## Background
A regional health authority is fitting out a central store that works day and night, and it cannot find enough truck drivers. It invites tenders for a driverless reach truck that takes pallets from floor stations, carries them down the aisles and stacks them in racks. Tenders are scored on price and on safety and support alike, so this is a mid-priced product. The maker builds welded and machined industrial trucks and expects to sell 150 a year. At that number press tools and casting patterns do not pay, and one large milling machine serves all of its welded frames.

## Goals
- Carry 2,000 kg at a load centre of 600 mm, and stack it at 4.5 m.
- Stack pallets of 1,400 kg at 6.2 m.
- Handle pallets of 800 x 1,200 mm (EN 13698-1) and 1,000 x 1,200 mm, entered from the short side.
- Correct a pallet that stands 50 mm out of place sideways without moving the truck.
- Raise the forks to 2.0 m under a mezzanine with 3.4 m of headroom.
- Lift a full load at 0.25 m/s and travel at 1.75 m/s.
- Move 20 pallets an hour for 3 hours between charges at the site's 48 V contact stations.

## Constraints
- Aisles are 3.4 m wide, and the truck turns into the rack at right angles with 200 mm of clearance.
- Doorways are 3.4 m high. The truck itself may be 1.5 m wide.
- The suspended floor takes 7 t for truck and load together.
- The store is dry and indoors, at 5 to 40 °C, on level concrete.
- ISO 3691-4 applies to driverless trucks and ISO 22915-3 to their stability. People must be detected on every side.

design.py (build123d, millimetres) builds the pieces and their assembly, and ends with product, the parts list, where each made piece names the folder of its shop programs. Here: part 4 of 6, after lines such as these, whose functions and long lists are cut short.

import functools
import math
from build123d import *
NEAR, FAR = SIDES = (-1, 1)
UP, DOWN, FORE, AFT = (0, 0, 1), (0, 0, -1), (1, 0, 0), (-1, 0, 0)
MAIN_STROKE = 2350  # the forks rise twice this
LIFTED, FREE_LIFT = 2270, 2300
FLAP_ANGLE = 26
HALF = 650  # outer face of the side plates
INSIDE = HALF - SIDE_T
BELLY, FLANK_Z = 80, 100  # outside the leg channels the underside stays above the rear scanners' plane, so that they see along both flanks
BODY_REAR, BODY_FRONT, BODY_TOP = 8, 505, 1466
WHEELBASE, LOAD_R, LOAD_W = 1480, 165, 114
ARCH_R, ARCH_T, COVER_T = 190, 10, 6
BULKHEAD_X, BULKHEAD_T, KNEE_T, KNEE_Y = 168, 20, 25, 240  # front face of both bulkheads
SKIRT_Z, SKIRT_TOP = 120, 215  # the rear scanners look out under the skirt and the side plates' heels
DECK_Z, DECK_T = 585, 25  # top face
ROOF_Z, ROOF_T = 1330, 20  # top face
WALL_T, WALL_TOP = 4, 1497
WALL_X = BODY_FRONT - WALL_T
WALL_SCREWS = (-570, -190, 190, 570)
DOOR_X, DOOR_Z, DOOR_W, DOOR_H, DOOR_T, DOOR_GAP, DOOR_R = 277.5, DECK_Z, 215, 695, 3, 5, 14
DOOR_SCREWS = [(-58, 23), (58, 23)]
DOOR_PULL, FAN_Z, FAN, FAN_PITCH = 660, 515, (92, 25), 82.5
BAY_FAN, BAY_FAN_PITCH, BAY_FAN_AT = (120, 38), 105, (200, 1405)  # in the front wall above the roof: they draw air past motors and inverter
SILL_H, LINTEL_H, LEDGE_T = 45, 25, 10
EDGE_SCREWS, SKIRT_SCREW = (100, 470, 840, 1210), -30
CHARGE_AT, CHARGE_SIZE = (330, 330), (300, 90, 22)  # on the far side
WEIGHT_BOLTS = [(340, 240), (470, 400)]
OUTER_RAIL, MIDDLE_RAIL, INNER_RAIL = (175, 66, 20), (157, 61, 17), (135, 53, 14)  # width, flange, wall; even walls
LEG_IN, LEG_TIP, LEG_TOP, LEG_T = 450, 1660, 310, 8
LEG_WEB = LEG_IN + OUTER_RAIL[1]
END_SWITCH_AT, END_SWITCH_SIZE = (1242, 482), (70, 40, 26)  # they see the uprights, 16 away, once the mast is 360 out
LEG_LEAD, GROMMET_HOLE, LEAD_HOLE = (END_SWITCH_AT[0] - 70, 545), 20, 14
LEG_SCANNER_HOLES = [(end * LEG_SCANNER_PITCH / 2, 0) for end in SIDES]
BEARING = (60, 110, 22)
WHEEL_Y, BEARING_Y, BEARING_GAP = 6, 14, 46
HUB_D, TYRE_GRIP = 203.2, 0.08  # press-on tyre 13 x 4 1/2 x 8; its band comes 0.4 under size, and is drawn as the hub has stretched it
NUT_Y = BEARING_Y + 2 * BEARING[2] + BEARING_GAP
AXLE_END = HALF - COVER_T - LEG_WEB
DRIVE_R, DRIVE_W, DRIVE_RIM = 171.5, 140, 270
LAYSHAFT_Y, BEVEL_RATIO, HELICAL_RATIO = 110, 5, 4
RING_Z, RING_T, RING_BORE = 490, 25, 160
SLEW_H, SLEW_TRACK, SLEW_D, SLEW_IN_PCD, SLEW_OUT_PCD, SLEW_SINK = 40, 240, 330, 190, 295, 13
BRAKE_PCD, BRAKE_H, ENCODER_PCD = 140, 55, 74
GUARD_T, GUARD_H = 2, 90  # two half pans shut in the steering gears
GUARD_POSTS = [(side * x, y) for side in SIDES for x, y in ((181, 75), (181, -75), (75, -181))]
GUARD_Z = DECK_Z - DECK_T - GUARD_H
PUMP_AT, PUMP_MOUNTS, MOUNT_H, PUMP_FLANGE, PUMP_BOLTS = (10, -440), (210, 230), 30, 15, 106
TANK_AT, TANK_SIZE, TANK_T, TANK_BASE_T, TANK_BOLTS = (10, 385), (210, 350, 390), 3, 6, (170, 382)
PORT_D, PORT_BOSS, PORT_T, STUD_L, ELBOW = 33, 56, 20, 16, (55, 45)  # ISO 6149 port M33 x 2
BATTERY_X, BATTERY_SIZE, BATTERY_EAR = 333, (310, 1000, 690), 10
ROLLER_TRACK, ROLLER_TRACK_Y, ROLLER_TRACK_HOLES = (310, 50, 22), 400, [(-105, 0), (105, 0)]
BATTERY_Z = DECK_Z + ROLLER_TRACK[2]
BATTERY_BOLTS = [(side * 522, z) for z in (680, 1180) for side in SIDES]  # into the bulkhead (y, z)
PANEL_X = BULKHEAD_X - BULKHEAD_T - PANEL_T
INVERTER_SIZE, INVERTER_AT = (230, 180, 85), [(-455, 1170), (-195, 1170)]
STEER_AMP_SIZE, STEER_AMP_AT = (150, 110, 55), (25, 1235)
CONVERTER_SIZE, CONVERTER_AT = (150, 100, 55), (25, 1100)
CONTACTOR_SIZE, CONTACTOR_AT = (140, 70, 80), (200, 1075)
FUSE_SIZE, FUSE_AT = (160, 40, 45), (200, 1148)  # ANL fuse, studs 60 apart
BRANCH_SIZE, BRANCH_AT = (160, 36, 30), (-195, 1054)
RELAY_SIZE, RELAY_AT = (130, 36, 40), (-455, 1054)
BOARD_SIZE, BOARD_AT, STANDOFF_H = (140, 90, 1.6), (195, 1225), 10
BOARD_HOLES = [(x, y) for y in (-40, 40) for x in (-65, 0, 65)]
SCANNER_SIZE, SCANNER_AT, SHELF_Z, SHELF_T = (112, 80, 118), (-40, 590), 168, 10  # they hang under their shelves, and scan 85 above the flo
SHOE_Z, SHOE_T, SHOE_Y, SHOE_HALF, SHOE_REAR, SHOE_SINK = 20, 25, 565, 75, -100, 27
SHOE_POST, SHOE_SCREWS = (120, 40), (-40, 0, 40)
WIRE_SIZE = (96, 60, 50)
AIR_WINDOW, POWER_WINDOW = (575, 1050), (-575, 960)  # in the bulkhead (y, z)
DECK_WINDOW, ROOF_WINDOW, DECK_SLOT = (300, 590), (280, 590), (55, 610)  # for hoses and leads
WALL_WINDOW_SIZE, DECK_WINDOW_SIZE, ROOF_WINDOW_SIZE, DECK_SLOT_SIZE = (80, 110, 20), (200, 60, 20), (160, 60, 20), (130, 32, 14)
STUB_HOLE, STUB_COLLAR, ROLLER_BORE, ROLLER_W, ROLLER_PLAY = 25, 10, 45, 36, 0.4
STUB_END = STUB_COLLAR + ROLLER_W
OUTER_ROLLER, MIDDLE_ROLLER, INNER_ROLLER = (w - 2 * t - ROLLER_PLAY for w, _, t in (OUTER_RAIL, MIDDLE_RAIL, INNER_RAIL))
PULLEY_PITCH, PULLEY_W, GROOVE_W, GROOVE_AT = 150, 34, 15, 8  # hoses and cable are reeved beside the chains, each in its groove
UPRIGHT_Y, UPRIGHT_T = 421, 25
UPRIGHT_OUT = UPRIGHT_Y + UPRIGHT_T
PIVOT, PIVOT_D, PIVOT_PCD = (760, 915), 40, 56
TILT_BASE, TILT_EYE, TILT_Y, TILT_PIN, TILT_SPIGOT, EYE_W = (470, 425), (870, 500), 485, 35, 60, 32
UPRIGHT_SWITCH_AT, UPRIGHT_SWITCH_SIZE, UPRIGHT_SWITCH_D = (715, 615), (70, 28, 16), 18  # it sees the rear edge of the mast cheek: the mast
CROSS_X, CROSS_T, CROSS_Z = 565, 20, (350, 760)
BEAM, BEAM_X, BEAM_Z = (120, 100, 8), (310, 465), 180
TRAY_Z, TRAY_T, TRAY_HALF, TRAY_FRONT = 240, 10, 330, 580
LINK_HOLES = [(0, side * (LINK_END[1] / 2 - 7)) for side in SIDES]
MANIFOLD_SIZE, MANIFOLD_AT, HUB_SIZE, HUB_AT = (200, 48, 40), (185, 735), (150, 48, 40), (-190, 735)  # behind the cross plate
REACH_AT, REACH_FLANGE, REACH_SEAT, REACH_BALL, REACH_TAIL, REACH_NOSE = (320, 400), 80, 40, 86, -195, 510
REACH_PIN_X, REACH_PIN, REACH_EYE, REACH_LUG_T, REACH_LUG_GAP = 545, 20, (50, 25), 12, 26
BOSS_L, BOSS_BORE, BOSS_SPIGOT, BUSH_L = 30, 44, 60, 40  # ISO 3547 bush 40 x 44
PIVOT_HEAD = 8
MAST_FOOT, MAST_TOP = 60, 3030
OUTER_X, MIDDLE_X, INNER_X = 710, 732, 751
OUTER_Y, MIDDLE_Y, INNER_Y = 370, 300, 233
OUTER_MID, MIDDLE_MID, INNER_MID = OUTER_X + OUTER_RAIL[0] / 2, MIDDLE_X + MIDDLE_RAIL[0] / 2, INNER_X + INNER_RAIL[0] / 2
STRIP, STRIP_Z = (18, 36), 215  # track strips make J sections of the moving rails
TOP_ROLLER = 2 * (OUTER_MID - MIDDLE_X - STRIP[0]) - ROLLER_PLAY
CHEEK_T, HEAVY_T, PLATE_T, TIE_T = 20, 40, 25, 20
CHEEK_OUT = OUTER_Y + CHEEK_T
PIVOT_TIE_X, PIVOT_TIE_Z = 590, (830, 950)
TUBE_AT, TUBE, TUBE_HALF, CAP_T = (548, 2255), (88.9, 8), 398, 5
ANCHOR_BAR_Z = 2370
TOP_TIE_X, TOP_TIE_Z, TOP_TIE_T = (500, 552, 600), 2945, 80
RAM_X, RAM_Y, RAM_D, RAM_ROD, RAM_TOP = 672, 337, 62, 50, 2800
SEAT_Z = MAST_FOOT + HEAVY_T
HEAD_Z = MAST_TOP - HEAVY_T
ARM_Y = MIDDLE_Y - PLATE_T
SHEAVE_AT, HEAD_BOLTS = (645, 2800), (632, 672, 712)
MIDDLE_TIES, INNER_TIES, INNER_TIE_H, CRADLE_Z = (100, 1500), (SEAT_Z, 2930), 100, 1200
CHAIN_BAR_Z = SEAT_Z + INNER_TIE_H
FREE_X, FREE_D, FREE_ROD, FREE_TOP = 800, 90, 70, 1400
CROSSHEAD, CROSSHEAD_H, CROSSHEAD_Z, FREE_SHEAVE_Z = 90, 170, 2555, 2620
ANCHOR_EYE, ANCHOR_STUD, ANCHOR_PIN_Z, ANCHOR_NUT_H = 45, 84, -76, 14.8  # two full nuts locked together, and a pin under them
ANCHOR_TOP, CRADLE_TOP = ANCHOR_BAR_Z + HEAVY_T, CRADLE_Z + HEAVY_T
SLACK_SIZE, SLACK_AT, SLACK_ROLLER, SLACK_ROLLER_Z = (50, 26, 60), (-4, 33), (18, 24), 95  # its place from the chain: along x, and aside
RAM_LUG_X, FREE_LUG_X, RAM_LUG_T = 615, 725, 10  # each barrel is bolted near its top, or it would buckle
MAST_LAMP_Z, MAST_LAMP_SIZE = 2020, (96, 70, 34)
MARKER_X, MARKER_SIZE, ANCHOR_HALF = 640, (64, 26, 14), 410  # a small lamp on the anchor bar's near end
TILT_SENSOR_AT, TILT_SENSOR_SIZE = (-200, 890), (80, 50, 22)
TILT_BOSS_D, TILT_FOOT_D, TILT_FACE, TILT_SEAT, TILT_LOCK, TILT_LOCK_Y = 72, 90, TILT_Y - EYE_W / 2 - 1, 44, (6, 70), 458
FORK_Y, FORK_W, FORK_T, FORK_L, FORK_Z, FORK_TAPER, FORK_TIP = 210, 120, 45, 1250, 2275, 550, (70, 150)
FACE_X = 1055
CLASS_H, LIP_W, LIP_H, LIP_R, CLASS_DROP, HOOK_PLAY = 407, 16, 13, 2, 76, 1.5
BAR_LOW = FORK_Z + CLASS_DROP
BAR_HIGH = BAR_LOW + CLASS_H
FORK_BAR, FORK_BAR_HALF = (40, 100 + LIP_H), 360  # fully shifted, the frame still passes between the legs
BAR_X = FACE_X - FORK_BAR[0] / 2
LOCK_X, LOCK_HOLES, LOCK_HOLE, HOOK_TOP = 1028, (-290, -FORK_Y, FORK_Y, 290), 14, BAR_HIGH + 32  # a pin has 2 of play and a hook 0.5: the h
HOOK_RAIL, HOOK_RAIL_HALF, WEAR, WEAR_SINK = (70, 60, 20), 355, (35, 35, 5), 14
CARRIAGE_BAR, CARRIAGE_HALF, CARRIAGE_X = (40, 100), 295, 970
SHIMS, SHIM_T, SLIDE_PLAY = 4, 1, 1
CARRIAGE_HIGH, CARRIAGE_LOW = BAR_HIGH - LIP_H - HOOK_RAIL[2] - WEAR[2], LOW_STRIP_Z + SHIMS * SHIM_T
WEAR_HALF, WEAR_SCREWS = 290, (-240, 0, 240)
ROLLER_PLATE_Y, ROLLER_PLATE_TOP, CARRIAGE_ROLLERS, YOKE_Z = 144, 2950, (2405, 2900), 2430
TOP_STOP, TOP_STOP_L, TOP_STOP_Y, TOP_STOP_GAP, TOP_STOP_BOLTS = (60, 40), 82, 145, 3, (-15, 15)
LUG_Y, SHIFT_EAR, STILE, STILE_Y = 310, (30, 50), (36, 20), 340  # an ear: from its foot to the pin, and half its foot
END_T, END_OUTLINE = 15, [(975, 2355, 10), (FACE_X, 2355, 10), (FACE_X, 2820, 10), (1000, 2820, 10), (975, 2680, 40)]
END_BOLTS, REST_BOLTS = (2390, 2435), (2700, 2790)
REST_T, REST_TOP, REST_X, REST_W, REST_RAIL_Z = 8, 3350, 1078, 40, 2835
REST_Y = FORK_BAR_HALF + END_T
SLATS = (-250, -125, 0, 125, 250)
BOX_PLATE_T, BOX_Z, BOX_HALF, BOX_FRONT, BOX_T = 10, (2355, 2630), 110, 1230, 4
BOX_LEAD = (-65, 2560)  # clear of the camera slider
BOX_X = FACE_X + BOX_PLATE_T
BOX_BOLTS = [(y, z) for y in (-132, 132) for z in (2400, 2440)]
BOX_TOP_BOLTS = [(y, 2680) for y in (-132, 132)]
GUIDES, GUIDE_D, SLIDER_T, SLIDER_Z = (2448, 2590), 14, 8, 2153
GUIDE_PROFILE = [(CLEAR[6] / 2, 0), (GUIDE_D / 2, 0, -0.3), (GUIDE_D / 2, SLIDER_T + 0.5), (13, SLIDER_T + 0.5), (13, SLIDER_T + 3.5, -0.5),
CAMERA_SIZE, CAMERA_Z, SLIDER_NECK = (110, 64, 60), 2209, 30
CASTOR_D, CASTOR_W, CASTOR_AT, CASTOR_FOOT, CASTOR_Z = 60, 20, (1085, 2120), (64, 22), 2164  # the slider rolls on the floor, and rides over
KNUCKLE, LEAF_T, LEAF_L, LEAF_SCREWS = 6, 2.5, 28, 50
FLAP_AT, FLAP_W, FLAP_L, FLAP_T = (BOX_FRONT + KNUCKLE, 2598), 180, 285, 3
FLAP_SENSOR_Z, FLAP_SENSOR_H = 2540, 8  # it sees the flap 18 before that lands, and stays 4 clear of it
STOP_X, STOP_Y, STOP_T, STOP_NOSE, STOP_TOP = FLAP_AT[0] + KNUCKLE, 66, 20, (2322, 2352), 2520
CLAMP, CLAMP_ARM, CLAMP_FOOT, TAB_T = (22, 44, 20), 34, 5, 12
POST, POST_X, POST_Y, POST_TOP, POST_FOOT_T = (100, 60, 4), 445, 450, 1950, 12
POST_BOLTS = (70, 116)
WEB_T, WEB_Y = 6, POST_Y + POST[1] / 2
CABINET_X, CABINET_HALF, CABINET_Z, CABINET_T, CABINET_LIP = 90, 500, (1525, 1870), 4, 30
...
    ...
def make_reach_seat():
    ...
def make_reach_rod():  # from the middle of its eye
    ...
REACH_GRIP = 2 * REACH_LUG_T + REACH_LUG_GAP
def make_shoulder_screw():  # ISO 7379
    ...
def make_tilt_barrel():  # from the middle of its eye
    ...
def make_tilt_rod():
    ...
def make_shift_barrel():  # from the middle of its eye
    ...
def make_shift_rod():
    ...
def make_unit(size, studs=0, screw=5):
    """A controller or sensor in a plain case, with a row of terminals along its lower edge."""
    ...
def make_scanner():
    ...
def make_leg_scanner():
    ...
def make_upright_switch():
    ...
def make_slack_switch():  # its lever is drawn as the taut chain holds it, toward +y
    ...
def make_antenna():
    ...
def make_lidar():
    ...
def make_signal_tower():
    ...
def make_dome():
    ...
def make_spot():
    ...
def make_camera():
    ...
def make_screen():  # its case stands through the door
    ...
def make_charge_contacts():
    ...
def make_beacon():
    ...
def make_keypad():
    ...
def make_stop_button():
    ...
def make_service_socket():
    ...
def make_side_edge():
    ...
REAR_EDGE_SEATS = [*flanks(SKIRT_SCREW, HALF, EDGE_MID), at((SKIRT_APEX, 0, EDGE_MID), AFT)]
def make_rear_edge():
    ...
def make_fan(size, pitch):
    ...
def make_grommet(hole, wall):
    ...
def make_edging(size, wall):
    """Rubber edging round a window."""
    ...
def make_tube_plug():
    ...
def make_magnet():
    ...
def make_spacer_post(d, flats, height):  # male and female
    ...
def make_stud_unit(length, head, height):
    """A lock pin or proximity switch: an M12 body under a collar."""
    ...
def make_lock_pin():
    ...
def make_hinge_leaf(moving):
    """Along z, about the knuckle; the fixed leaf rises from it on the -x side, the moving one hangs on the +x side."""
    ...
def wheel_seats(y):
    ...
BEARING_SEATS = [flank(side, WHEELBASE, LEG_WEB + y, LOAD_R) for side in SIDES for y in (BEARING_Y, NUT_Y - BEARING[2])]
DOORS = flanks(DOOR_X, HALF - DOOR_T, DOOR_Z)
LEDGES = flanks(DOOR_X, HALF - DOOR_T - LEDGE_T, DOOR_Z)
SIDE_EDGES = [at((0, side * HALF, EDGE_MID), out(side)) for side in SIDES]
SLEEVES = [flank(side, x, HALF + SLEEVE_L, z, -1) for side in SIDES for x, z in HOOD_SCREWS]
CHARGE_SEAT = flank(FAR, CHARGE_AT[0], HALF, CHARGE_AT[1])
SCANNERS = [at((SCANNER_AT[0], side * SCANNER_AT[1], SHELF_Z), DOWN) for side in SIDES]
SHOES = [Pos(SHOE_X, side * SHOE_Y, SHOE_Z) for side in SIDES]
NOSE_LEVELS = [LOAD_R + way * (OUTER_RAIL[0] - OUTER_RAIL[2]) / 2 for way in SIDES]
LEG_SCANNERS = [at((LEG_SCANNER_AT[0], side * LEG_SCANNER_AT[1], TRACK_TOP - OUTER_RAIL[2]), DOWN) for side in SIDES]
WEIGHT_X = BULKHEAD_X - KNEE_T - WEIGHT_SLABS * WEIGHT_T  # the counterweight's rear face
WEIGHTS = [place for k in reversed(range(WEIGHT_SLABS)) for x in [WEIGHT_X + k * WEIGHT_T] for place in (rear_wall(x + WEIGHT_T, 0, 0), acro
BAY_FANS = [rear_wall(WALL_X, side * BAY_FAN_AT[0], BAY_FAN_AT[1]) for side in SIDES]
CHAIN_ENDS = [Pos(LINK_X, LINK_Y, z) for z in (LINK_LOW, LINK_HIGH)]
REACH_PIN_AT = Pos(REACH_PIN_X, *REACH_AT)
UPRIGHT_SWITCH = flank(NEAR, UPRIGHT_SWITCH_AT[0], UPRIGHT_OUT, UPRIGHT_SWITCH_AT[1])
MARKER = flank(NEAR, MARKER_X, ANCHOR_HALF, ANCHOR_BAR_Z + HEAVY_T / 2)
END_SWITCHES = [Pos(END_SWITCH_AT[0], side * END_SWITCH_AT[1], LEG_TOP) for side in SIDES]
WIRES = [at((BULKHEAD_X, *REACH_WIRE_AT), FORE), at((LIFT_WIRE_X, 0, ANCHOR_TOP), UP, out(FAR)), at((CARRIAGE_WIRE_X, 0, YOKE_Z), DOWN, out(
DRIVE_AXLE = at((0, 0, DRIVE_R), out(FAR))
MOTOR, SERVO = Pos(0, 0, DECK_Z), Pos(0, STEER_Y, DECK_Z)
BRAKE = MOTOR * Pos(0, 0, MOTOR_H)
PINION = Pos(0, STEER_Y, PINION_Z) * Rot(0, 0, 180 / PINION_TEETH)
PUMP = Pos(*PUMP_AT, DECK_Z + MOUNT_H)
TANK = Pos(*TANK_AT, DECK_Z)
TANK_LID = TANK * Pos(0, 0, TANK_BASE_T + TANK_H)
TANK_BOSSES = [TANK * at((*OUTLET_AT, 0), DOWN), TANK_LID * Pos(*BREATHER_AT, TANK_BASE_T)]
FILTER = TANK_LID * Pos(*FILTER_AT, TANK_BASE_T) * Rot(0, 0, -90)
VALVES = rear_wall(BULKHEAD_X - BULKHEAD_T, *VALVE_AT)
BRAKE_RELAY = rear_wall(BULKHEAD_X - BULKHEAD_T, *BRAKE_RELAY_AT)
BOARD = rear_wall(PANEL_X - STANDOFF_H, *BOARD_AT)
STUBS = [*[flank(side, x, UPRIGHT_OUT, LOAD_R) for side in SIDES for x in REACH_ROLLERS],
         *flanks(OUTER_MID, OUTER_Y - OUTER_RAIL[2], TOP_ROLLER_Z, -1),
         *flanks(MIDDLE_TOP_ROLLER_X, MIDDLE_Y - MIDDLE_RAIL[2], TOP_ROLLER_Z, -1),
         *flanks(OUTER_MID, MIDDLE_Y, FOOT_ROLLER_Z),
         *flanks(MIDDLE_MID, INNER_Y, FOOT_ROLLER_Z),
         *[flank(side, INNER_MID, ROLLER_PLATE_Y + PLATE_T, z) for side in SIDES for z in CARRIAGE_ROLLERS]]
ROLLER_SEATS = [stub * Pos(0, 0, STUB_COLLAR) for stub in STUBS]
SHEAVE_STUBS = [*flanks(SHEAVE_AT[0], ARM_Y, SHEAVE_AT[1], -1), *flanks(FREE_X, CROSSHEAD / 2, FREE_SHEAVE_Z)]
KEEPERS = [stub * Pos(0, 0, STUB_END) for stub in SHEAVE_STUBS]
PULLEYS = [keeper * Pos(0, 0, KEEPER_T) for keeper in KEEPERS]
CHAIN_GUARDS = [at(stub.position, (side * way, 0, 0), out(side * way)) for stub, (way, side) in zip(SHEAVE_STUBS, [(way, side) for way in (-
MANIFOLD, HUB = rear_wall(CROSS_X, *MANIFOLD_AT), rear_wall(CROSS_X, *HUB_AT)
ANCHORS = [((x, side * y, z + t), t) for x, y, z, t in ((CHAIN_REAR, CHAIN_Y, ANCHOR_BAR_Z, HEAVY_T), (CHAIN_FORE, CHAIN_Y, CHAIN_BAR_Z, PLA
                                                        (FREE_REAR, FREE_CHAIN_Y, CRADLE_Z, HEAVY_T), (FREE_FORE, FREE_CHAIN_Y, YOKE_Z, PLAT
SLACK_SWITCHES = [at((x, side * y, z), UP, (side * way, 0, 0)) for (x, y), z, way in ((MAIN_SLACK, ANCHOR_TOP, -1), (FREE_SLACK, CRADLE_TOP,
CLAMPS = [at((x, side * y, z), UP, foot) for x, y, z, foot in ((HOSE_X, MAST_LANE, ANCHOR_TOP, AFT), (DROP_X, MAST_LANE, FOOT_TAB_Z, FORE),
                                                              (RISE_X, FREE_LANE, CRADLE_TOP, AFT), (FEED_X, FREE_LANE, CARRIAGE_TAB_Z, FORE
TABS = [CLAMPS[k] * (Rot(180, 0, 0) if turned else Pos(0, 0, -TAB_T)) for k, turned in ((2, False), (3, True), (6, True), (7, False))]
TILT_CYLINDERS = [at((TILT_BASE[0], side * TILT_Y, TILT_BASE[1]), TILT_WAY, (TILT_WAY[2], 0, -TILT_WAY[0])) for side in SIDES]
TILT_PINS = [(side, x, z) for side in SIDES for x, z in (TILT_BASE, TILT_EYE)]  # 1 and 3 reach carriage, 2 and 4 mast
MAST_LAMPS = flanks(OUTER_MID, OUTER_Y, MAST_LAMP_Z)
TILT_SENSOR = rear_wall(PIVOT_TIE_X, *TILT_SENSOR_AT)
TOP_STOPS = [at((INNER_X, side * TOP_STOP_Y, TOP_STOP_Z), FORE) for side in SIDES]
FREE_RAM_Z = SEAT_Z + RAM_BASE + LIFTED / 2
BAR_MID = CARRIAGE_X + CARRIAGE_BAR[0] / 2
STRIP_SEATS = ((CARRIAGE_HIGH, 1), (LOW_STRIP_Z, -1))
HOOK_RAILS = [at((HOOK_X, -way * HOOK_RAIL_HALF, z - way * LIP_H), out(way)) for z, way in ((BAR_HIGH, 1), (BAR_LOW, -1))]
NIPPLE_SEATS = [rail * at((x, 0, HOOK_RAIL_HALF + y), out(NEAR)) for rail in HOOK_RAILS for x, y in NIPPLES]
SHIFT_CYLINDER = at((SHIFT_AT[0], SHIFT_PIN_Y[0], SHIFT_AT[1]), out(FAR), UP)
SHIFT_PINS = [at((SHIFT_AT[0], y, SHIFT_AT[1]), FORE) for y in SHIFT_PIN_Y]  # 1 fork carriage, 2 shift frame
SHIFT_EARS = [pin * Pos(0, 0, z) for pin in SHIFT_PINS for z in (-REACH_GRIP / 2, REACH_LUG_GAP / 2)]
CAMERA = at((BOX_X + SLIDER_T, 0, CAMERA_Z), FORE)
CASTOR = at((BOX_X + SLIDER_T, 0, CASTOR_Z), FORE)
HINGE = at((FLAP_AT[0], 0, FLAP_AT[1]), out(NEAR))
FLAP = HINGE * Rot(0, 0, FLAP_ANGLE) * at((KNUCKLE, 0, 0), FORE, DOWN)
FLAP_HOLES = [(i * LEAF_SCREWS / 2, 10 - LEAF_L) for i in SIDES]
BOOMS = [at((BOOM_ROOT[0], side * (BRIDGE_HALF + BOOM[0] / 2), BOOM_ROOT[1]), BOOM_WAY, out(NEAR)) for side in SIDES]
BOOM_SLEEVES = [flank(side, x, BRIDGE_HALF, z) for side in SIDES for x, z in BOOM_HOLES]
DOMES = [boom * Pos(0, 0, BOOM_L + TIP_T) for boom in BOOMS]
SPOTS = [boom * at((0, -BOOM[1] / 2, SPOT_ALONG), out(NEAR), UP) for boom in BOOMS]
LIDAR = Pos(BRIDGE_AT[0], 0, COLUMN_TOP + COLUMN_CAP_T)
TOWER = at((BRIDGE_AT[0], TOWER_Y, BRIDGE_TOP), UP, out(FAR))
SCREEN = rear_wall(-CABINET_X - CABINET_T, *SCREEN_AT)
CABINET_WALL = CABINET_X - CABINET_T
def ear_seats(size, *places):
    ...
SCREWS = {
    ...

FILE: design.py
    "Controller screw": ("ISO4762", 5, 10, [seat for size, centre in PANEL_UNITS for seat in ear_seats(size, rear_wall(PANEL_X, *centre))]),
    "Relay screw": ("ISO4762", 5, 12, ear_seats(RELAY_SIZE, BRAKE_RELAY)),
    "Board screw": ("ISO4762", 3, 6, on(BOARD, BOARD_HOLES, BOARD_SIZE[2])),
    "Battery bolt": ("ISO4762", 12, 25, [at((BULKHEAD_X + BATTERY_EAR, y, z), FORE) for y, z in BATTERY_BOLTS]),
    "Track screw": ("ISO4762", 8, 20, on(Pos(0, 0, DECK_Z), TRACK_SCREWS, EAR_T)),
    "Weight bolt": ("ISO4762", 20, 300, [rear_wall(WEIGHT_X, side * y, z) for side in SIDES for y, z in WEIGHT_BOLTS]),
    "Bay fan screw": ("ISO7380", 4, 12, [seat * Rot(180, 0, 0) for fan in BAY_FANS for seat in on(fan, grid((BAY_FAN_PITCH, BAY_FAN_PITCH)), -WALL_T)]),
    "Leg scanner screw": ("ISO4762", 5, 30, [seat * Rot(180, 0, 0) for scanner in LEG_SCANNERS for seat in on(scanner, LEG_SCANNER_HOLES, -OUTER_RAIL[2])]),
    "Chain end screw": ("ISO4762", 6, 12, [seat for end in CHAIN_ENDS for seat in on(end, LINK_HOLES, EAR_T)]),
    "Wall screw": ("ISO7380", 8, 16, [at((BODY_FRONT, y, z), FORE) for y in WALL_SCREWS for z in (DECK_Z - DECK_T / 2, ROOF_Z - ROOF_T / 2)]),
    "Door screw": ("ISO7380", 8, 12, [seat for door in DOORS for seat in on(door, DOOR_SCREWS, DOOR_T)]),
    "Fan screw": ("ISO7380", 4, 12, [seat for door in DOORS for seat in on(door, grid((FAN_PITCH, FAN_PITCH), (0, FAN_Z)), DOOR_T)]),
    "Hood screw": ("ISO7380", 6, 20, [sleeve * Rot(180, 0, 0) for sleeve in SLEEVES]),
    "Edge screw": ("ISO4762", 6, 14, [*[seat for edge in SIDE_EDGES for seat in on(edge, [(x, 0) for x in EDGE_SCREWS], EAR_T)], *[seat * Pos(0, 0, EAR_T) for seat in REAR_EDGE_SEATS]]),
    "Charge screw": ("ISO4762", 6, 14, ear_seats(CHARGE_SIZE, CHARGE_SEAT)),
    "Cover screw": ("ISO7380", 10, 25, flanks(WHEELBASE, HALF, LOAD_R)),
    "Scanner screw": ("ISO4762", 5, 12, ear_seats(SCANNER_SIZE, *SCANNERS)),
    "Shoe screw": ("ISO10642", 12, 45, [shoe * at((x, 0, 0), DOWN) for shoe in SHOES for x in SHOE_SCREWS]),
    "Switch screw": ("ISO4762", 4, 12, [*ear_seats(END_SWITCH_SIZE, *END_SWITCHES), *ear_seats(UPRIGHT_SWITCH_SIZE, UPRIGHT_SWITCH), *ear_seats(MARKER_SIZE, MARKER)]),
    "Wire screw": ("ISO4762", 5, 12, ear_seats(WIRE_SIZE, *WIRES)),
    "Reach bolt": ("ISO4762", 12, 60, on(at((BULKHEAD_X, *REACH_AT), FORE), grid((REACH_FLANGE, REACH_FLANGE)), REACH_SEAT)),
    "Pivot screw": ("ISO4762", 6, 20, [seat for pin in flanks(PIVOT[0], UPRIGHT_OUT, PIVOT[1]) for seat in on(pin, circle(PIVOT_PCD, 2), PIVOT_HEAD)]),
    "Pulley bolt": ("ISO4762", 12, 60, [pulley * Pos(0, 0, PULLEY_W) for pulley in PULLEYS]),
    "Manifold screw": ("ISO4762", 5, 16, [*ear_seats(MANIFOLD_SIZE, MANIFOLD), *ear_seats(HUB_SIZE, HUB)]),
    "Ram foot bolt": ("ISO4762", 16, 65, [at((x, y, MAST_FOOT), DOWN) for x, y in ((RAM_X, -RAM_Y), (RAM_X, RAM_Y), (FREE_X, 0))]),
    "Ram lug bolt": ("ISO4762", 12, 25, [*[Pos(RAM_LUG_X, side * RAM_Y, ANCHOR_TOP + RAM_LUG_T) for side in SIDES], Pos(FREE_LUG_X, 0, CRADLE_TOP + RAM_LUG_T)]),
    "Clamp screw": ("ISO4762", 8, 16, [clamp * Pos(CLAMP_ARM, 0, CLAMP_FOOT) for clamp in CLAMPS]),
    "Ram head bolt": ("ISO4762", 16, 65, [Pos(RAM_X, side * RAM_Y, MAST_TOP) for side in SIDES]),
    "Head bolt": ("ISO4762", 12, 60, [Pos(x, side * (ARM_Y + PLATE_T / 2), MAST_TOP) for side in SIDES for x in HEAD_BOLTS]),
    "Crosshead bolt": ("ISO4762", 16, 200, [Pos(FREE_X, 0, CROSSHEAD_Z + CROSSHEAD_H)]),
    "Stop bolt": ("ISO4762", 16, 100, [seat for stop in TOP_STOPS for seat in on(stop, [(y, 0) for y in TOP_STOP_BOLTS], TOP_STOP_L)]),
    "Slack switch screw": ("ISO4762", 4, 12, ear_seats(SLACK_SIZE, *SLACK_SWITCHES)),

    "Mast screw": ("ISO4762", 5, 12, [*ear_seats(MAST_LAMP_SIZE, *MAST_LAMPS), *ear_seats(TILT_SENSOR_SIZE, TILT_SENSOR)]),
    "Wear screw": ("ISO10642", 5, 20, [at((BAR_MID, y, z + way * (WEAR[2] - 1.4)), (0, 0, way)) for z, way in STRIP_SEATS for y in WEAR_SCREWS]),
    "End bolt": ("ISO4762", 12, 35, [flank(side, BAR_X, REST_Y, z) for side in SIDES for z in END_BOLTS]),
    "Backrest bolt": ("ISO4762", 12, 45, flanks(BAR_X, REST_Y + REST_T, REST_BOLTS[0])),
    "Backrest screw": ("ISO4762", 12, 20, flanks(BAR_X, REST_Y + REST_T, REST_BOLTS[1])),
    "Box screw": ("ISO4762", 8, 25, [*[at((BOX_X, y, z), FORE) for y, z in BOX_TOP_BOLTS], *[at((BOX_X + BOX_T, y, z), FORE) for y, z in BOX_BOLTS]]),
    "Guide screw": ("ISO7380", 6, 20, [at((BOX_X + GUIDE_PROFILE[-1][1], 0, z), FORE) for z in GUIDES]),
    "Camera screw": ("ISO4762", 5, 10, [*ear_seats(CAMERA_SIZE, CAMERA), *ear_seats(CASTOR_FOOT, CASTOR)]),
    "Hinge screw": ("ISO7380", 4, 8, [at((BOX_FRONT + LEAF_T, i * LEAF_SCREWS / 2, FLAP_AT[1] + LEAF_L - 14), FORE) for i in SIDES]),
    "Flap screw": ("ISO7380", 4, 12, on(FLAP, FLAP_HOLES, FLAP_T)),
    "Post bolt": ("ISO4762", 12, 30, [seat for side in SIDES for seat in on(Pos(POST_X, side * POST_Y, POST_Z), grid(POST_BOLTS))]),
    "Boom screw": ("ISO7380", 8, 40, [sleeve * Pos(0, 0, BOOM[0]) for sleeve in BOOM_SLEEVES]),
    "Lidar screw": ("ISO4762", 5, 10, [*ear_seats(LIDAR_SIZE, LIDAR), *ear_seats(DOME_SIZE, *DOMES)]),
    "Lamp screw": ("ISO4762", 4, 8, [*ear_seats(TOWER_SIZE, TOWER), *ear_seats(SPOT_SIZE, *SPOTS)]),
    "Computer screw": ("ISO4762", 4, 8, [seat for size, centre in CABINET_UNITS for seat in ear_seats(size, rear_wall(CABINET_WALL, *centre))]),
    "Screen screw": ("ISO4762", 4, 8, ear_seats(SCREEN_SIZE, SCREEN)),
    "Cabinet screw": ("ISO7380", 4, 8, [rear_wall(-CABINET_X - CABINET_T, y, z) for y, z in CABINET_SCREWS]),
}


FLAP_NUTS = [seat * Rot(180, 0, 0) for seat in on(FLAP, FLAP_HOLES, -LEAF_T)]


def copies(piece, places):
    return [place * piece for place in places]


def screws(name):
    *size, seats = SCREWS[name]
    return copies(make_screw(*size), seats)


def rails(middle, y):
    return [Pos(middle, side * y, MAST_FOOT) * Rot(0, 0, 90 + 90 * side) for side in SIDES]


if __name__ == "__main__":
    assembly = Compound(children=[
        Pos(0, 0, DECK_Z - DECK_T) * make_deck(),  # Deck-1
        upright(-INSIDE) * make_side_plate(NEAR),  # Near side plate-1
        upright(HALF) * make_side_plate(FAR),  # Far side plate-1
        *copies(make_knee(), [rear_wall(BULKHEAD_X, 0, 0), across(BULKHEAD_X - KNEE_T)]),  # Knee
        across(BULKHEAD_X - BULKHEAD_T) * make_bulkhead(),  # Bulkhead-1
        Pos(0, 0, ROOF_Z - ROOF_T) * make_roof(),  # Roof-1
        Pos(0, 0, SKIRT_Z) * make_skirt(),  # Skirt-1
        *copies(make_scanner_shelf(), level(SHELF_Z, SHELF_T)),  # Scanner shelf
        *copies(make_shoe_post(), [shoe * Pos(0, 0, SHOE_T) for shoe in SHOES]),  # Shoe post
        *copies(make_stabiliser_shoe(), SHOES),  # Stabiliser shoe
        Pos(0, 0, TRAY_Z) * make_tray(),  # Tray-1
        *copies(make_counterweight(), WEIGHTS),  # Counterweight
        *copies(make_leg_channel(), [at((BULKHEAD_X, side * LEG_WEB, LOAD_R), FORE, (0, 0, side)) for side in SIDES]),  # Leg channel
        *copies(make_leg_nose(), [Pos(0, 0, z) * Rot(90 - 90 * side, 0, 0) * Pos(0, 0, -OUTER_RAIL[2] / 2) for side in SIDES for z in NOSE_LEVELS]),  # Leg nose
        *copies(make_leg_top(), [rear_wall(LEG_MID, 0, 0), across(LEG_MID)]),  # Leg top
        *copies(make_leg_floor(), level(FLANK_Z, LEG_T)),  # Leg floor
        *copies(make_wheel_arch(), wheel_seats(0)),  # Wheel arch
        *copies(make_arch_cheek(), wheel_seats(-ARCH_T)),  # Arch cheek
        *copies(make_stub_axle(), wheel_seats(0)),  # Stub axle
        *copies(make_door_sill(), LEDGES),  # Door sill
        *copies(make_door_lintel(), LEDGES),  # Door lintel
        *copies(make_wheel_hub(), wheel_seats(WHEEL_Y)),  # Wheel hub
        *copies(make_tyre(HUB_D, LOAD_R, LOAD_W), wheel_seats(WHEEL_Y)),  # Load tyre
        *copies(make_bearing_ring(False), BEARING_SEATS),  # Bearing inner ring
        *copies(make_bearing_ring(True), BEARING_SEATS),  # Bearing outer ring
        *copies(make_bearing_spacer(), wheel_seats(BEARING_Y + BEARING[2])),  # Bearing spacer
        *copies(make_axle_nut(), wheel_seats(NUT_Y)),  # Axle nut
        *copies(make_wheel_cover(), wheel_seats(AXLE_END)),  # Wheel cover
        across(WALL_X) * make_front_wall(),  # Front wall-1
        *copies(make_door(), DOORS),  # Door
        *copies(Pos(0, FAN_Z, -FAN[1]) * make_fan(FAN, FAN_PITCH), DOORS),  # Fan
        *copies(make_fan(BAY_FAN, BAY_FAN_PITCH), BAY_FANS),  # Bay fan
        *copies(make_magnet(), [seat for door in DOORS for seat in on(door, [(x, DOOR_H - LINTEL_H / 2) for x, _ in DOOR_SCREWS], -3)]),  # Door magnet
        Pos() * make_hood(),  # Hood-1
        *copies(make_hood_sleeve(), SLEEVES),  # Hood sleeve
        *copies(make_side_edge(), SIDE_EDGES),  # Side edge
        Pos() * make_rear_edge(),  # Rear edge-1
        CHARGE_SEAT * make_charge_contacts(),  # Charge contacts-1
        *copies(make_scanner(), SCANNERS),  # Safety scanner
        *copies(make_leg_scanner(), LEG_SCANNERS),  # Leg scanner
        *copies(make_unit(END_SWITCH_SIZE, screw=4), END_SWITCHES),  # End switch
        *copies(make_unit(WIRE_SIZE), WIRES),  # Draw wire encoder
        *copies(make_edging(DECK_WINDOW_SIZE, DECK_T), [Pos(DECK_WINDOW[0], side * DECK_WINDOW[1], DECK_Z - DECK_T) for side in SIDES]),  # Deck edging
        *copies(make_edging(DECK_SLOT_SIZE, DECK_T), [Pos(DECK_SLOT[0], side * DECK_SLOT[1], DECK_Z - DECK_T) for side in SIDES]),  # Slot edging
        *copies(make_edging(ROOF_WINDOW_SIZE, ROOF_T), [Pos(ROOF_WINDOW[0], side * ROOF_WINDOW[1], ROOF_Z - ROOF_T) for side in SIDES]),  # Roof edging
        at((BULKHEAD_X - BULKHEAD_T, *POWER_WINDOW), FORE) * make_edging(WALL_WINDOW_SIZE, BULKHEAD_T),  # Bulkhead edging-1
        *copies(make_grommet(GROMMET_HOLE, LEG_T), [Pos(x, side * LEG_LEAD[1], LEG_TOP - LEG_T) for side in SIDES for x in (LEG_LEAD[0], 2 * LEG_MID - LEG_LEAD[0])]),  # Leg grommet

        Pos(0, 0, DECK_Z - DECK_T - SLEW_H) * make_slew_outer(),  # Slew outer ring-1
        Pos(0, 0, SLEW_Z) * make_slew_inner(),  # Slew inner ring-1
        Pos(0, 0, RING_Z) * make_ring_gear(),  # Ring gear-1
        Pos() * make_gearbox(),  # Gearbox-1
        Pos() * make_gearbox_input(),  # Gearbox input-1
        *copies(make_bearing_ring(False, INPUT_BEARING), [Pos(0, 0, z) for z in INPUT_SEATS]),  # Input inner ring
        *copies(make_bearing_ring(True, INPUT_BEARING), [Pos(0, 0, z) for z in INPUT_SEATS]),  # Input outer ring
        Pos(0, LAYSHAFT_Y, 0) * make_layshaft(),  # Layshaft-1
        DRIVE_AXLE * make_wheel_flange(),  # Wheel flange-1
        DRIVE_AXLE * make_drive_rim(),  # Drive rim-1
        DRIVE_AXLE * Pos(0, 0, -DRIVE_W / 2) * make_tyre(DRIVE_RIM, DRIVE_R, DRIVE_W),  # Drive tyre-1
        MOTOR * make_traction_motor(),  # Traction motor-1
        MOTOR * make_traction_rotor(),  # Traction rotor-1
        BRAKE * make_brake(),  # Brake-1
        BRAKE * Pos(0, 0, BRAKE_H) * make_motor_encoder(),  # Motor encoder-1
        SERVO * make_steering_servo(),  # Steering servo-1
        PINION * make_steering_shaft(),  # Steering shaft-1
        PINION * make_steering_pinion(),  # Steering pinion-1
        PINION * Pos(0, 0, -3) * make_ring(10.5, 34, 3),  # Pinion washer-1
        *copies(make_spacer_post(5, 8, GUARD_H), [at((x, y, GUARD_Z + GUARD_H), DOWN) for x, y in GUARD_POSTS]),  # Guard spacer
        *copies(make_guard_floor(), [Pos(0, 0, GUARD_Z - GUARD_T / 2) * Rot(0, turned, 0) for turned in (0, 180)]),  # Guard floor
        *copies(make_guard_wall(), [Pos(0, 0, GUARD_Z + (GUARD_H - 1) / 2) * Rot(0, turned, 0) for turned in (0, 180)]),  # Guard wall

        *copies(make_rubber_mount(), on(PUMP, grid(PUMP_MOUNTS), -MOUNT_H)),  # Rubber mount
        PUMP * make_pump_motor(),  # Pump motor-1
        PUMP * make_gear_pump(),  # Gear pump-1
        TANK * make_tank_base(),  # Tank base-1
        *copies(make_tank_wall(), [TANK * Pos(0, 0, TANK_BASE_T) * Rot(0, 0, turned) for turned in (180, 0)]),  # Tank wall
        TANK_LID * make_tank_lid(),  # Tank lid-1
        FILTER * make_return_filter(),  # Return filter-1
        *copies(make_tank_boss(), TANK_BOSSES),  # Tank boss
        TANK_BOSSES[0] * Pos(0, 0, PORT_T) * make_tank_outlet(),  # Tank outlet-1
        TANK_BOSSES[1] * Pos(0, 0, PORT_T) * make_breather(),  # Breather-1
        VALVES * make_valve_block(),  # Valve block-1
        VALVES * GAUGE_PORT * make_pressure_sensor(),  # Pressure sensor-1
        *copies(make_roller_track(), [Pos(BATTERY_X, side * ROLLER_TRACK_Y, DECK_Z) for side in SIDES]),  # Roller track
        Pos(BATTERY_X, 0, BATTERY_Z) * make_battery(),  # Battery-1
        across(PANEL_X) * make_controller_panel(),  # Controller panel-1
        *copies(make_unit(INVERTER_SIZE, 5), [rear_wall(PANEL_X, *centre) for centre in INVERTER_AT]),  # Inverter
        rear_wall(PANEL_X, *STEER_AMP_AT) * make_unit(STEER_AMP_SIZE, 5),  # Steering controller-1
        rear_wall(PANEL_X, *CONVERTER_AT) * make_unit(CONVERTER_SIZE, 4),  # Converter-1
        rear_wall(PANEL_X, *CONTACTOR_AT) * make_unit(CONTACTOR_SIZE, 2),  # Contactor-1
        rear_wall(PANEL_X, *FUSE_AT) * make_unit(FUSE_SIZE, 2),  # Main fuse-1
        rear_wall(PANEL_X, *BRANCH_AT) * make_unit(BRANCH_SIZE, 6),  # Branch fuses-1
        rear_wall(PANEL_X, *RELAY_AT) * make_unit(RELAY_SIZE, 4),  # Key relay-1
        BRAKE_RELAY * make_unit(RELAY_SIZE, 3),  # Brake relay-1
        *copies(make_spacer_post(3, 5.5, STANDOFF_H), on(BOARD, BOARD_HOLES, -STANDOFF_H)),  # Board spacer
        BOARD * make_valve_board(),  # Valve board-1

        at((REACH_TAIL, *REACH_AT), FORE) * make_reach_barrel(),  # Reach barrel-1
        at((BULKHEAD_X, *REACH_AT), FORE) * make_reach_seat(),  # Reach seat-1
        at((REACH_PIN_X, *REACH_AT), FORE) * make_reach_rod(),  # Reach rod-1
        REACH_PIN_AT * Pos(0, 0, REACH_GRIP / 2) * make_shoulder_screw(),  # Reach pin-1
        REACH_PIN_AT * at((0, 0, -REACH_GRIP / 2), DOWN) * make_lock_nut(16),  # Reach nut-1
        *copies(make_upright(), uprights(UPRIGHT_Y, UPRIGHT_T)),  # Upright
        across(CROSS_X) * make_cross_plate(),  # Cross plate-1
        *copies(make_cross_beam(), [at((x, UPRIGHT_Y, BEAM_Z), out(NEAR)) for x in BEAM_X]),  # Cross beam
        *copies(make_reach_lug(), [REACH_PIN_AT * Pos(0, 0, z) for z in (-REACH_GRIP / 2, REACH_LUG_GAP / 2)]),  # Reach lug
        CHAIN_ENDS[1] * Pos(0, 0, -TRAY_T) * make_chain_shelf(),  # Chain shelf-1
        *copies(make_chain_end(), CHAIN_ENDS),  # Chain end
        UPRIGHT_SWITCH * make_upright_switch(),  # Upright switch-1
        MANIFOLD * make_unit(MANIFOLD_SIZE),  # Manifold-1
        HUB * make_unit(HUB_SIZE),  # Sensor hub-1
        *copies(make_tilt_boss(UPRIGHT_OUT, UPRIGHT_T), flanks(TILT_BASE[0], UPRIGHT_OUT, TILT_BASE[1])),  # Tilt anchor boss
        *copies(make_pivot_pin(), flanks(PIVOT[0], UPRIGHT_OUT, PIVOT[1])),  # Pivot pin
        *copies(make_tilt_barrel(), TILT_CYLINDERS),  # Tilt barrel
        *copies(make_tilt_rod(), TILT_CYLINDERS),  # Tilt rod
        *copies(make_tilt_pin(), [flank(side, x, TILT_FACE + EYE_W + 2, z) for side, x, z in TILT_PINS]),  # Tilt pin
        *copies(make_spring_pin(*TILT_LOCK), [Pos(x, side * TILT_LOCK_Y, z) for side, x, z in TILT_PINS]),  # Tilt lock pin
        *copies(make_roller_stub(), STUBS),  # Roller stub
        *copies(make_side_pad(), [stub * Pos(0, 0, STUB_END) for stub in STUBS]),  # Side pad
        *copies(make_ring(ROLLER_BORE, OUTER_ROLLER, ROLLER_W), ROLLER_SEATS[:4] + ROLLER_SEATS[8:10]),  # Large roller
        *copies(make_ring(ROLLER_BORE, MIDDLE_ROLLER, ROLLER_W), ROLLER_SEATS[10:12]),  # Medium roller
        *copies(make_ring(ROLLER_BORE, INNER_ROLLER, ROLLER_W), ROLLER_SEATS[12:]),  # Small roller
        *copies(make_ring(ROLLER_BORE, TOP_ROLLER, ROLLER_W), ROLLER_SEATS[4:8]),  # Top roller

        *copies(make_outer_rail(), rails(OUTER_MID, OUTER_Y)),  # Outer rail
        Pos(0, 0, MAST_FOOT) * make_mast_foot(),  # Mast foot-1
        *copies(make_mast_cheek(), uprights(OUTER_Y, CHEEK_T)),  # Mast cheek
        across(PIVOT_TIE_X) * make_pivot_tie(),  # Pivot tie-1
        *copies(make_pivot_boss(), flanks(PIVOT[0], CHEEK_OUT, PIVOT[1])),  # Pivot boss
        *copies(make_ring(PIVOT_D, BOSS_BORE + 0.08, BUSH_L), flanks(PIVOT[0], CHEEK_OUT + BOSS_L - BUSH_L, PIVOT[1])),  # Pivot bush
        *copies(make_tilt_boss(), flanks(TILT_EYE[0], CHEEK_OUT, TILT_EYE[1])),  # Tilt boss
        *copies(make_fish_plate(), uprights(OUTER_Y, CHEEK_T)),  # Fish plate
        at((TUBE_AT[0], TUBE_HALF, TUBE_AT[1]), out(NEAR)) * make_tie_tube(),  # Tie tube-1
        *copies(make_tube_cap(), flanks(TUBE_AT[0], TUBE_HALF, TUBE_AT[1])),  # Tube cap
        Pos(0, 0, ANCHOR_BAR_Z) * make_anchor_bar(),  # Anchor bar-1
        *copies(make_crown_plate(), uprights(OUTER_Y, CHEEK_T)),  # Crown plate
        Pos(0, 0, TOP_TIE_Z) * make_top_tie(),  # Top tie-1
        *copies(make_lift_barrel(RAM_D, RAM_ROD, RAM_TOP - SEAT_Z, MAIN_STROKE, ANCHOR_TOP - SEAT_Z, RAM_X - RAM_LUG_X), [Pos(RAM_X, side * RAM_Y, SEAT_Z) for side in SIDES]),  # Main barrel
        *copies(make_plunger(RAM_ROD, HEAD_Z - SEAT_Z - RAM_BASE), [Pos(RAM_X, side * RAM_Y, SEAT_Z + RAM_BASE) for side in SIDES]),  # Main plunger
        *copies(make_unit(MAST_LAMP_SIZE), MAST_LAMPS),  # Mast lamp
        MARKER * make_unit(MARKER_SIZE, screw=4),  # Marker lamp-1
        TILT_SENSOR * make_unit(TILT_SENSOR_SIZE),  # Inclinometer-1

        rails(MIDDLE_MID, MIDDLE_Y)[0] * make_middle_rail(NEAR),  # Near middle rail-1
        rails(MIDDLE_MID, MIDDLE_Y)[1] * make_middle_rail(FAR),  # Far middle rail-1
        *copies(make_track_strip(), [Pos(x + STRIP[0] / 2, side * (y + STRIP[1] / 2), STRIP_Z) for x, y in ((MIDDLE_X, MIDDLE_Y), (INNER_X, INNER_Y)) for side in SIDES]),  # Track strip
        *copies(make_middle_tie(), [Pos(0, 0, z) for z in MIDDLE_TIES]),  # Middle tie
        *copies(make_head_arm(), uprights(ARM_Y, PLATE_T)),  # Head arm
        Pos(0, 0, HEAD_Z) * make_head_plate(),  # Head plate-1
        *copies(make_sheave_stub(), SHEAVE_STUBS),  # Sheave stub
        *copies(make_sheave(), [stub * Pos(0, 0, STUB_COLLAR) for stub in SHEAVE_STUBS]),  # Chain sheave
        *copies(make_keeper(), KEEPERS),  # Keeper
        *copies(make_hose_pulley(), PULLEYS),  # Hose pulley
        *copies(make_chain_guard(), CHAIN_GUARDS),  # Chain guard
        *copies(make_chain_anchor(), [at(point) for point, _ in ANCHORS]),  # Chain anchor
        *copies(make_nut(16, NUT_FLATS[16], ANCHOR_NUT_H), [at((x, y, z - t - k * ANCHOR_NUT_H), DOWN) for k in (0, 1) for (x, y, z), t in ANCHORS]),  # Anchor nut
        *copies(make_spring_pin(4, 28), [at((x, y, z + ANCHOR_PIN_Z), FORE) for (x, y, z), _ in ANCHORS]),  # Anchor pin
        *copies(make_slack_switch(), SLACK_SWITCHES),  # Slack switch
        *copies(make_hose_clamp(), CLAMPS),  # Hose clamp
        *copies(make_clamp_tab(), TABS),  # Clamp tab

        rails(INNER_MID, INNER_Y)[0] * make_inner_rail(NEAR),  # Near inner rail-1
        rails(INNER_MID, INNER_Y)[1] * make_inner_rail(FAR),  # Far inner rail-1
        at((INNER_X - TIE_T, 0, INNER_TIES[0]), FORE) * make_inner_tie(),  # Inner tie-1
        at((INNER_X - TIE_T, 0, INNER_TIES[1]), FORE) * make_inner_tie(top=True),  # Inner top tie-1
        *copies(make_carriage_stop(), TOP_STOPS),  # Carriage stop
        Pos(0, 0, MAST_FOOT) * make_ram_seat(),  # Ram seat-1
        Pos(0, 0, CHAIN_BAR_Z) * make_chain_bar(),  # Chain bar-1
        Pos(0, 0, CRADLE_Z) * make_cradle(),  # Cradle-1

        Pos(FREE_X, 0, SEAT_Z) * make_lift_barrel(FREE_D, FREE_ROD, FREE_TOP - SEAT_Z, FREE_LIFT / 2, CRADLE_TOP - SEAT_Z, FREE_X - FREE_LUG_X),  # Free barrel-1
        Pos(FREE_X, 0, FREE_RAM_Z) * make_plunger(FREE_ROD, CROSSHEAD_Z - FREE_RAM_Z),  # Free plunger-1
        Pos(FREE_X, 0, CROSSHEAD_Z) * make_crosshead(),  # Crosshead-1

        *copies(make_roller_plate(), uprights(ROLLER_PLATE_Y, PLATE_T)),  # Roller plate
        *copies(make_carriage_bar(), [at((BAR_MID, way * CARRIAGE_HALF, z - way * CARRIAGE_BAR[1] / 2), out(-way)) for z, way in ((CARRIAGE_HIGH, 1), (CARRIAGE_LOW, -1))]),  # Carriage bar
        *copies(make_wear_strip(), [at((BAR_MID - way * (CARRIAGE_BAR[0] / 2 + WEAR[2]), -WEAR_HALF, z + way * WEAR[2]), out(FAR), (way, 0, 0)) for z, way in STRIP_SEATS]),  # Wear strip
        *copies(make_shim(), [Pos(BAR_MID, 0, CARRIAGE_LOW - (k + 1) * SHIM_T) for k in range(SHIMS)]),  # Shim
        Pos(0, 0, YOKE_Z) * make_chain_yoke(),  # Chain yoke-1
        SHIFT_CYLINDER * make_shift_barrel(),  # Shift barrel-1
        SHIFT_CYLINDER * make_shift_rod(),  # Shift rod-1
        *copies(make_shift_ear(), SHIFT_EARS),  # Shift ear
        *copies(make_shoulder_screw(), [pin * Pos(0, 0, REACH_GRIP / 2) for pin in SHIFT_PINS]),  # Shift pin
        *copies(make_lock_nut(16), [pin * at((0, 0, -REACH_GRIP / 2), DOWN) for pin in SHIFT_PINS]),  # Shift nut
        at((BAR_X, 0, BAR_HIGH), out(NEAR)) * make_fork_bar(),  # Upper fork bar-1
        at((BAR_X, 0, BAR_LOW), out(FAR)) * make_fork_bar(False),  # Lower fork bar-1
        *copies(make_fork_lip(), [at((FACE_X - LIP_W / 2, FORK_BAR_HALF, z), out(NEAR)) for z in (BAR_HIGH - LIP_H / 2, BAR_LOW + LIP_H / 2)]),  # Fork lip
        *copies(make_hook_rail(), HOOK_RAILS),  # Hook rail
        *copies(make_grease_nipple(), NIPPLE_SEATS),  # Grease nipple
        Pos(FACE_X - FORK_BAR[0] + STILE[0] / 2, -STILE_Y, STILE_Z[0]) * make_stile(),  # Stile-1
        upright(LUG_Y + HEAVY_T) * make_shift_lug(),  # Shift lug-1
        *copies(make_fork(), uprights(FORK_Y - FORK_W / 2, FORK_W)),  # Fork
        *copies(make_lock_pin(), [Pos(LOCK_X, side * FORK_Y, HOOK_TOP) for side in SIDES]),  # Fork lock pin
        *copies(make_end_plate(), uprights(FORK_BAR_HALF, END_T)),  # End plate
        Pos() * make_backrest(),  # Backrest-1
        at((REST_X - REST_T / 2, REST_Y, REST_RAIL_Z), out(NEAR)) * make_backrest_rail(),  # Backrest rail-1
        *copies(make_slat(), [Pos(REST_X - REST_T / 2, y, SLAT_Z) for y in SLATS]),  # Slat
        across(FACE_X) * make_box_plate(),  # Box plate-1
        *copies(make_pallet_stop(), uprights(STOP_Y, STOP_T)),  # Pallet stop
        at((FACE_X, *BOX_LEAD), FORE) * make_grommet(GROMMET_HOLE, BOX_PLATE_T),  # Box grommet-1
        Pos() * make_sensor_box(),  # Sensor box-1
        Pos(0, 0, BOX_Z[1]) * make_box_lid(),  # Box lid-1
        at((BOX_FRONT, 0, FLAP_SENSOR_Z), FORE) * make_stud_unit(45, 17, FLAP_SENSOR_H),  # Flap switch-1
        at((BOX_FRONT - BOX_T, 0, FLAP_SENSOR_Z), AFT) * make_nut(12, 17, 4),  # Switch nut-1
        HINGE * make_hinge_leaf(False),  # Hinge leaf-1
        HINGE * Rot(0, 0, FLAP_ANGLE) * make_hinge_leaf(True),  # Flap leaf-1
        FLAP * make_flap(),  # Flap-1
        *copies(make_lock_nut(4), FLAP_NUTS),  # Flap nut
        across(BOX_X) * make_camera_slider(),  # Camera slider-1
        *copies(make_guide_bush(), [at((BOX_X, 0, z), FORE) for z in GUIDES]),  # Guide bush
        CAMERA * make_camera(),  # Camera-1
        CASTOR * make_castor_fork(),  # Castor fork-1
        at((CASTOR_AT[0], 0, CASTOR_AT[1]), out(FAR)) * make_castor_wheel(),  # Castor wheel-1

        *copies(make_post_foot(), [Pos(POST_X, side * POST_Y, ROOF_Z) for side in SIDES]),  # Post foot
        *copies(make_post(), [Pos(POST_X, side * POST_Y, POST_Z) for side in SIDES]),  # Post
        *copies(make_post_cap(), [Pos(POST_X, side * POST_Y, POST_TOP) for side in SIDES]),  # Post cap
        *copies(make_web(), uprights(WEB_Y, WEB_T)),  # Web
        *copies(make_boom(), BOOMS),  # Boom
        *copies(make_ring(*BOOM_SLEEVE), BOOM_SLEEVES),  # Boom sleeve
        *copies(make_tube_plug(), BOOMS),  # Boom plug
        *copies(make_boom_tip(), [boom * Pos(0, 0, BOOM_L) for boom in BOOMS]),  # Boom tip
        at((BRIDGE_AT[0], BRIDGE_HALF, BRIDGE_AT[1]), out(NEAR)) * make_bridge(),  # Bridge-1
        Pos(BRIDGE_AT[0], 0, BRIDGE_TOP) * make_lidar_column(),  # Lidar column-1
        Pos(BRIDGE_AT[0], 0, COLUMN_TOP) * make_lidar_plate(),  # Lidar plate-1
        LIDAR * make_lidar(),  # Lidar-1
        TOWER * make_signal_tower(),  # Signal tower-1
        *copies(make_dome(), DOMES),  # Obstacle sensor
        *copies(make_spot(), SPOTS),  # Blue spot
        Pos() * make_cabinet_shell(),  # Cabinet shell-1
        *copies(make_grommet(TRUNK_D, CABINET_T), [at((CABINET_WALL, side * TRUNK_AT[0], TRUNK_AT[1]), FORE) for side in SIDES]),  # Cabinet grommet
        Pos(*CONDUIT_AT, CABINET_Z[1] - CABINET_T) * make_grommet(CONDUIT_HOLE, CABINET_T),  # Top grommet-1
        *copies(make_grommet(CONDUIT_HOLE, BRIDGE[2]), [Pos(BRIDGE_AT[0], side * CONDUIT_AT[1], BRIDGE_TOP - BRIDGE[1]) for side in SIDES]),  # Bridge grommet
        *copies(make_grommet(TRUNK_D, POST[2]), [at((POST_X - POST[0] / 2, side * POST_Y, z), FORE) for side in SIDES for z in (TRUNK_LOW, TRUNK_AT[1])]),  # Post grommet
        *copies(make_cabinet_end(), uprights(SHELL_HALF, CABINET_T)),  # Cabinet end
        across(-CABINET_X - CABINET_T) * make_cabinet_door(),  # Cabinet door-1
        SCREEN * make_screen(),  # Touch screen-1
        rear_wall(CABINET_WALL, *COMPUTER_AT) * make_unit(COMPUTER_SIZE, 6, screw=4),  # Computer-1
        rear_wall(CABINET_WALL, *SAFETY_AT) * make_unit(SAFETY_SIZE, 6, screw=4),  # Safety controller-1
        rear_wall(CABINET_WALL, *RADIO_AT) * make_unit(RADIO_SIZE, 4, screw=4),  # Radio switch-1
        *copies(make_beacon(), flanks(0, CABINET_HALF, LAMP_Z)),  # Beacon
        *copies(make_keypad(), flanks(0, CABINET_HALF, KEYPAD_Z)),  # Keypad
        *copies(make_ring(PANEL_HOLE, 70, 1.5), flanks(0, CABINET_HALF, STOP_Z)),  # Stop collar
        *copies(make_stop_button(), flanks(0, CABINET_HALF + 1.5, STOP_Z)),  # Stop button
        *copies(make_service_socket(), flanks(SERVICE_AT[0], CABINET_HALF, SERVICE_AT[1])),  # Service socket
        *copies(make_antenna(), on(Pos(), ANTENNAS, CABINET_Z[1])),  # Antenna
        *copies(make_nut(22, 30, 7), [*[flank(side, x, SHELL_HALF, z, -1) for side in SIDES for x, z in PANEL_HOLES], *[at((x, y, CABINET_Z[1] - CABINET_T), DOWN) for x, y in ANTENNAS]]),  # Panel nut

        *screws("Slew bolt"),  # Slew bolt
        *screws("Gearbox bolt"),  # Gearbox bolt
        *screws("Wheel bolt"),  # Wheel bolt
        *screws("Motor bolt"),  # Motor bolt
        *screws("Brake screw"),  # Brake screw
        *screws("Encoder screw"),  # Encoder screw
        *screws("Servo screw"),  # Servo screw
        *screws("Pinion screw"),  # Pinion screw
        *screws("Guard screw"),  # Guard screw
        *screws("Pump screw"),  # Pump screw
        *screws("Mount screw"),  # Mount screw
        *screws("Tank screw"),  # Tank screw
        *screws("Filter screw"),  # Filter screw
        *screws("Valve screw"),  # Valve screw
        *screws("Panel screw"),  # Panel screw
        *screws("Controller screw"),  # Controller screw
        *screws("Relay screw"),  # Relay screw
        *screws("Board screw"),  # Board screw
        *screws("Battery bolt"),  # Battery bolt
        *screws("Track screw"),  # Track screw
        *screws("Weight bolt"),  # Weight bolt
        *screws("Bay fan screw"),  # Bay fan screw
        *screws("Leg scanner screw"),  # Leg scanner screw
        *screws("Chain end screw"),  # Chain end screw
        *screws("Wall screw"),  # Wall screw
        *screws("Door screw"),  # Door screw
        *screws("Fan screw"),  # Fan screw
        *screws("Hood screw"),  # Hood screw
        *screws("Edge screw"),  # Edge screw
        *screws("Charge screw"),  # Charge screw
        *screws("Cover screw"),  # Cover screw
        *screws("Scanner screw"),  # Scanner screw
        *screws("Shoe screw"),  # Shoe screw
        *screws("Switch screw"),  # Switch screw
        *screws("Wire screw"),  # Wire screw
        *screws("Reach bolt"),  # Reach bolt
        *screws("Pivot screw"),  # Pivot screw
        *screws("Pulley bolt"),  # Pulley bolt
        *screws("Manifold screw"),  # Manifold screw
        *screws("Ram foot bolt"),  # Ram foot bolt
        *screws("Ram lug bolt"),  # Ram lug bolt
        *screws("Clamp screw"),  # Clamp screw
        *screws("Ram head bolt"),  # Ram head bolt
        *screws("Head bolt"),  # Head bolt
        *screws("Crosshead bolt"),  # Crosshead bolt
        *screws("Stop bolt"),  # Stop bolt
        *screws("Slack switch screw"),  # Slack switch screw
        *screws("Mast screw"),  # Mast screw
        *screws("Wear screw"),  # Wear screw
        *screws("End bolt"),  # End bolt
        *screws("Backrest bolt"),  # Backrest bolt
        *screws("Backrest screw"),  # Backrest screw
        *screws("Box screw"),  # Box screw
        *screws("Guide screw"),  # Guide screw
        *screws("Camera screw"),  # Camera screw
        *screws("Hinge screw"),  # Hinge screw
        *screws("Flap screw"),  # Flap screw
        *screws("Post bolt"),  # Post bolt
        *screws("Boom screw"),  # Boom screw
        *screws("Lidar screw"),  # Lidar screw
        *screws("Lamp screw"),  # Lamp screw
        *screws("Computer screw"),  # Computer screw
        *screws("Screen screw"),  # Screen screw
        *screws("Cabinet screw"),  # Cabinet screw
    ])

    # ------------------------------------------------------------ bill of materials
    QUANTITY = {name: len(seats) for name, (*_, seats) in SCREWS.items()}
    pieces = {name: {"bought": f"{standard} M{d}x{length}"} for name, (standard, d, length, _) in SCREWS.items()}
    S355, S235, GREY = "structural steel S355", "mild steel S235", "#56575f paint"
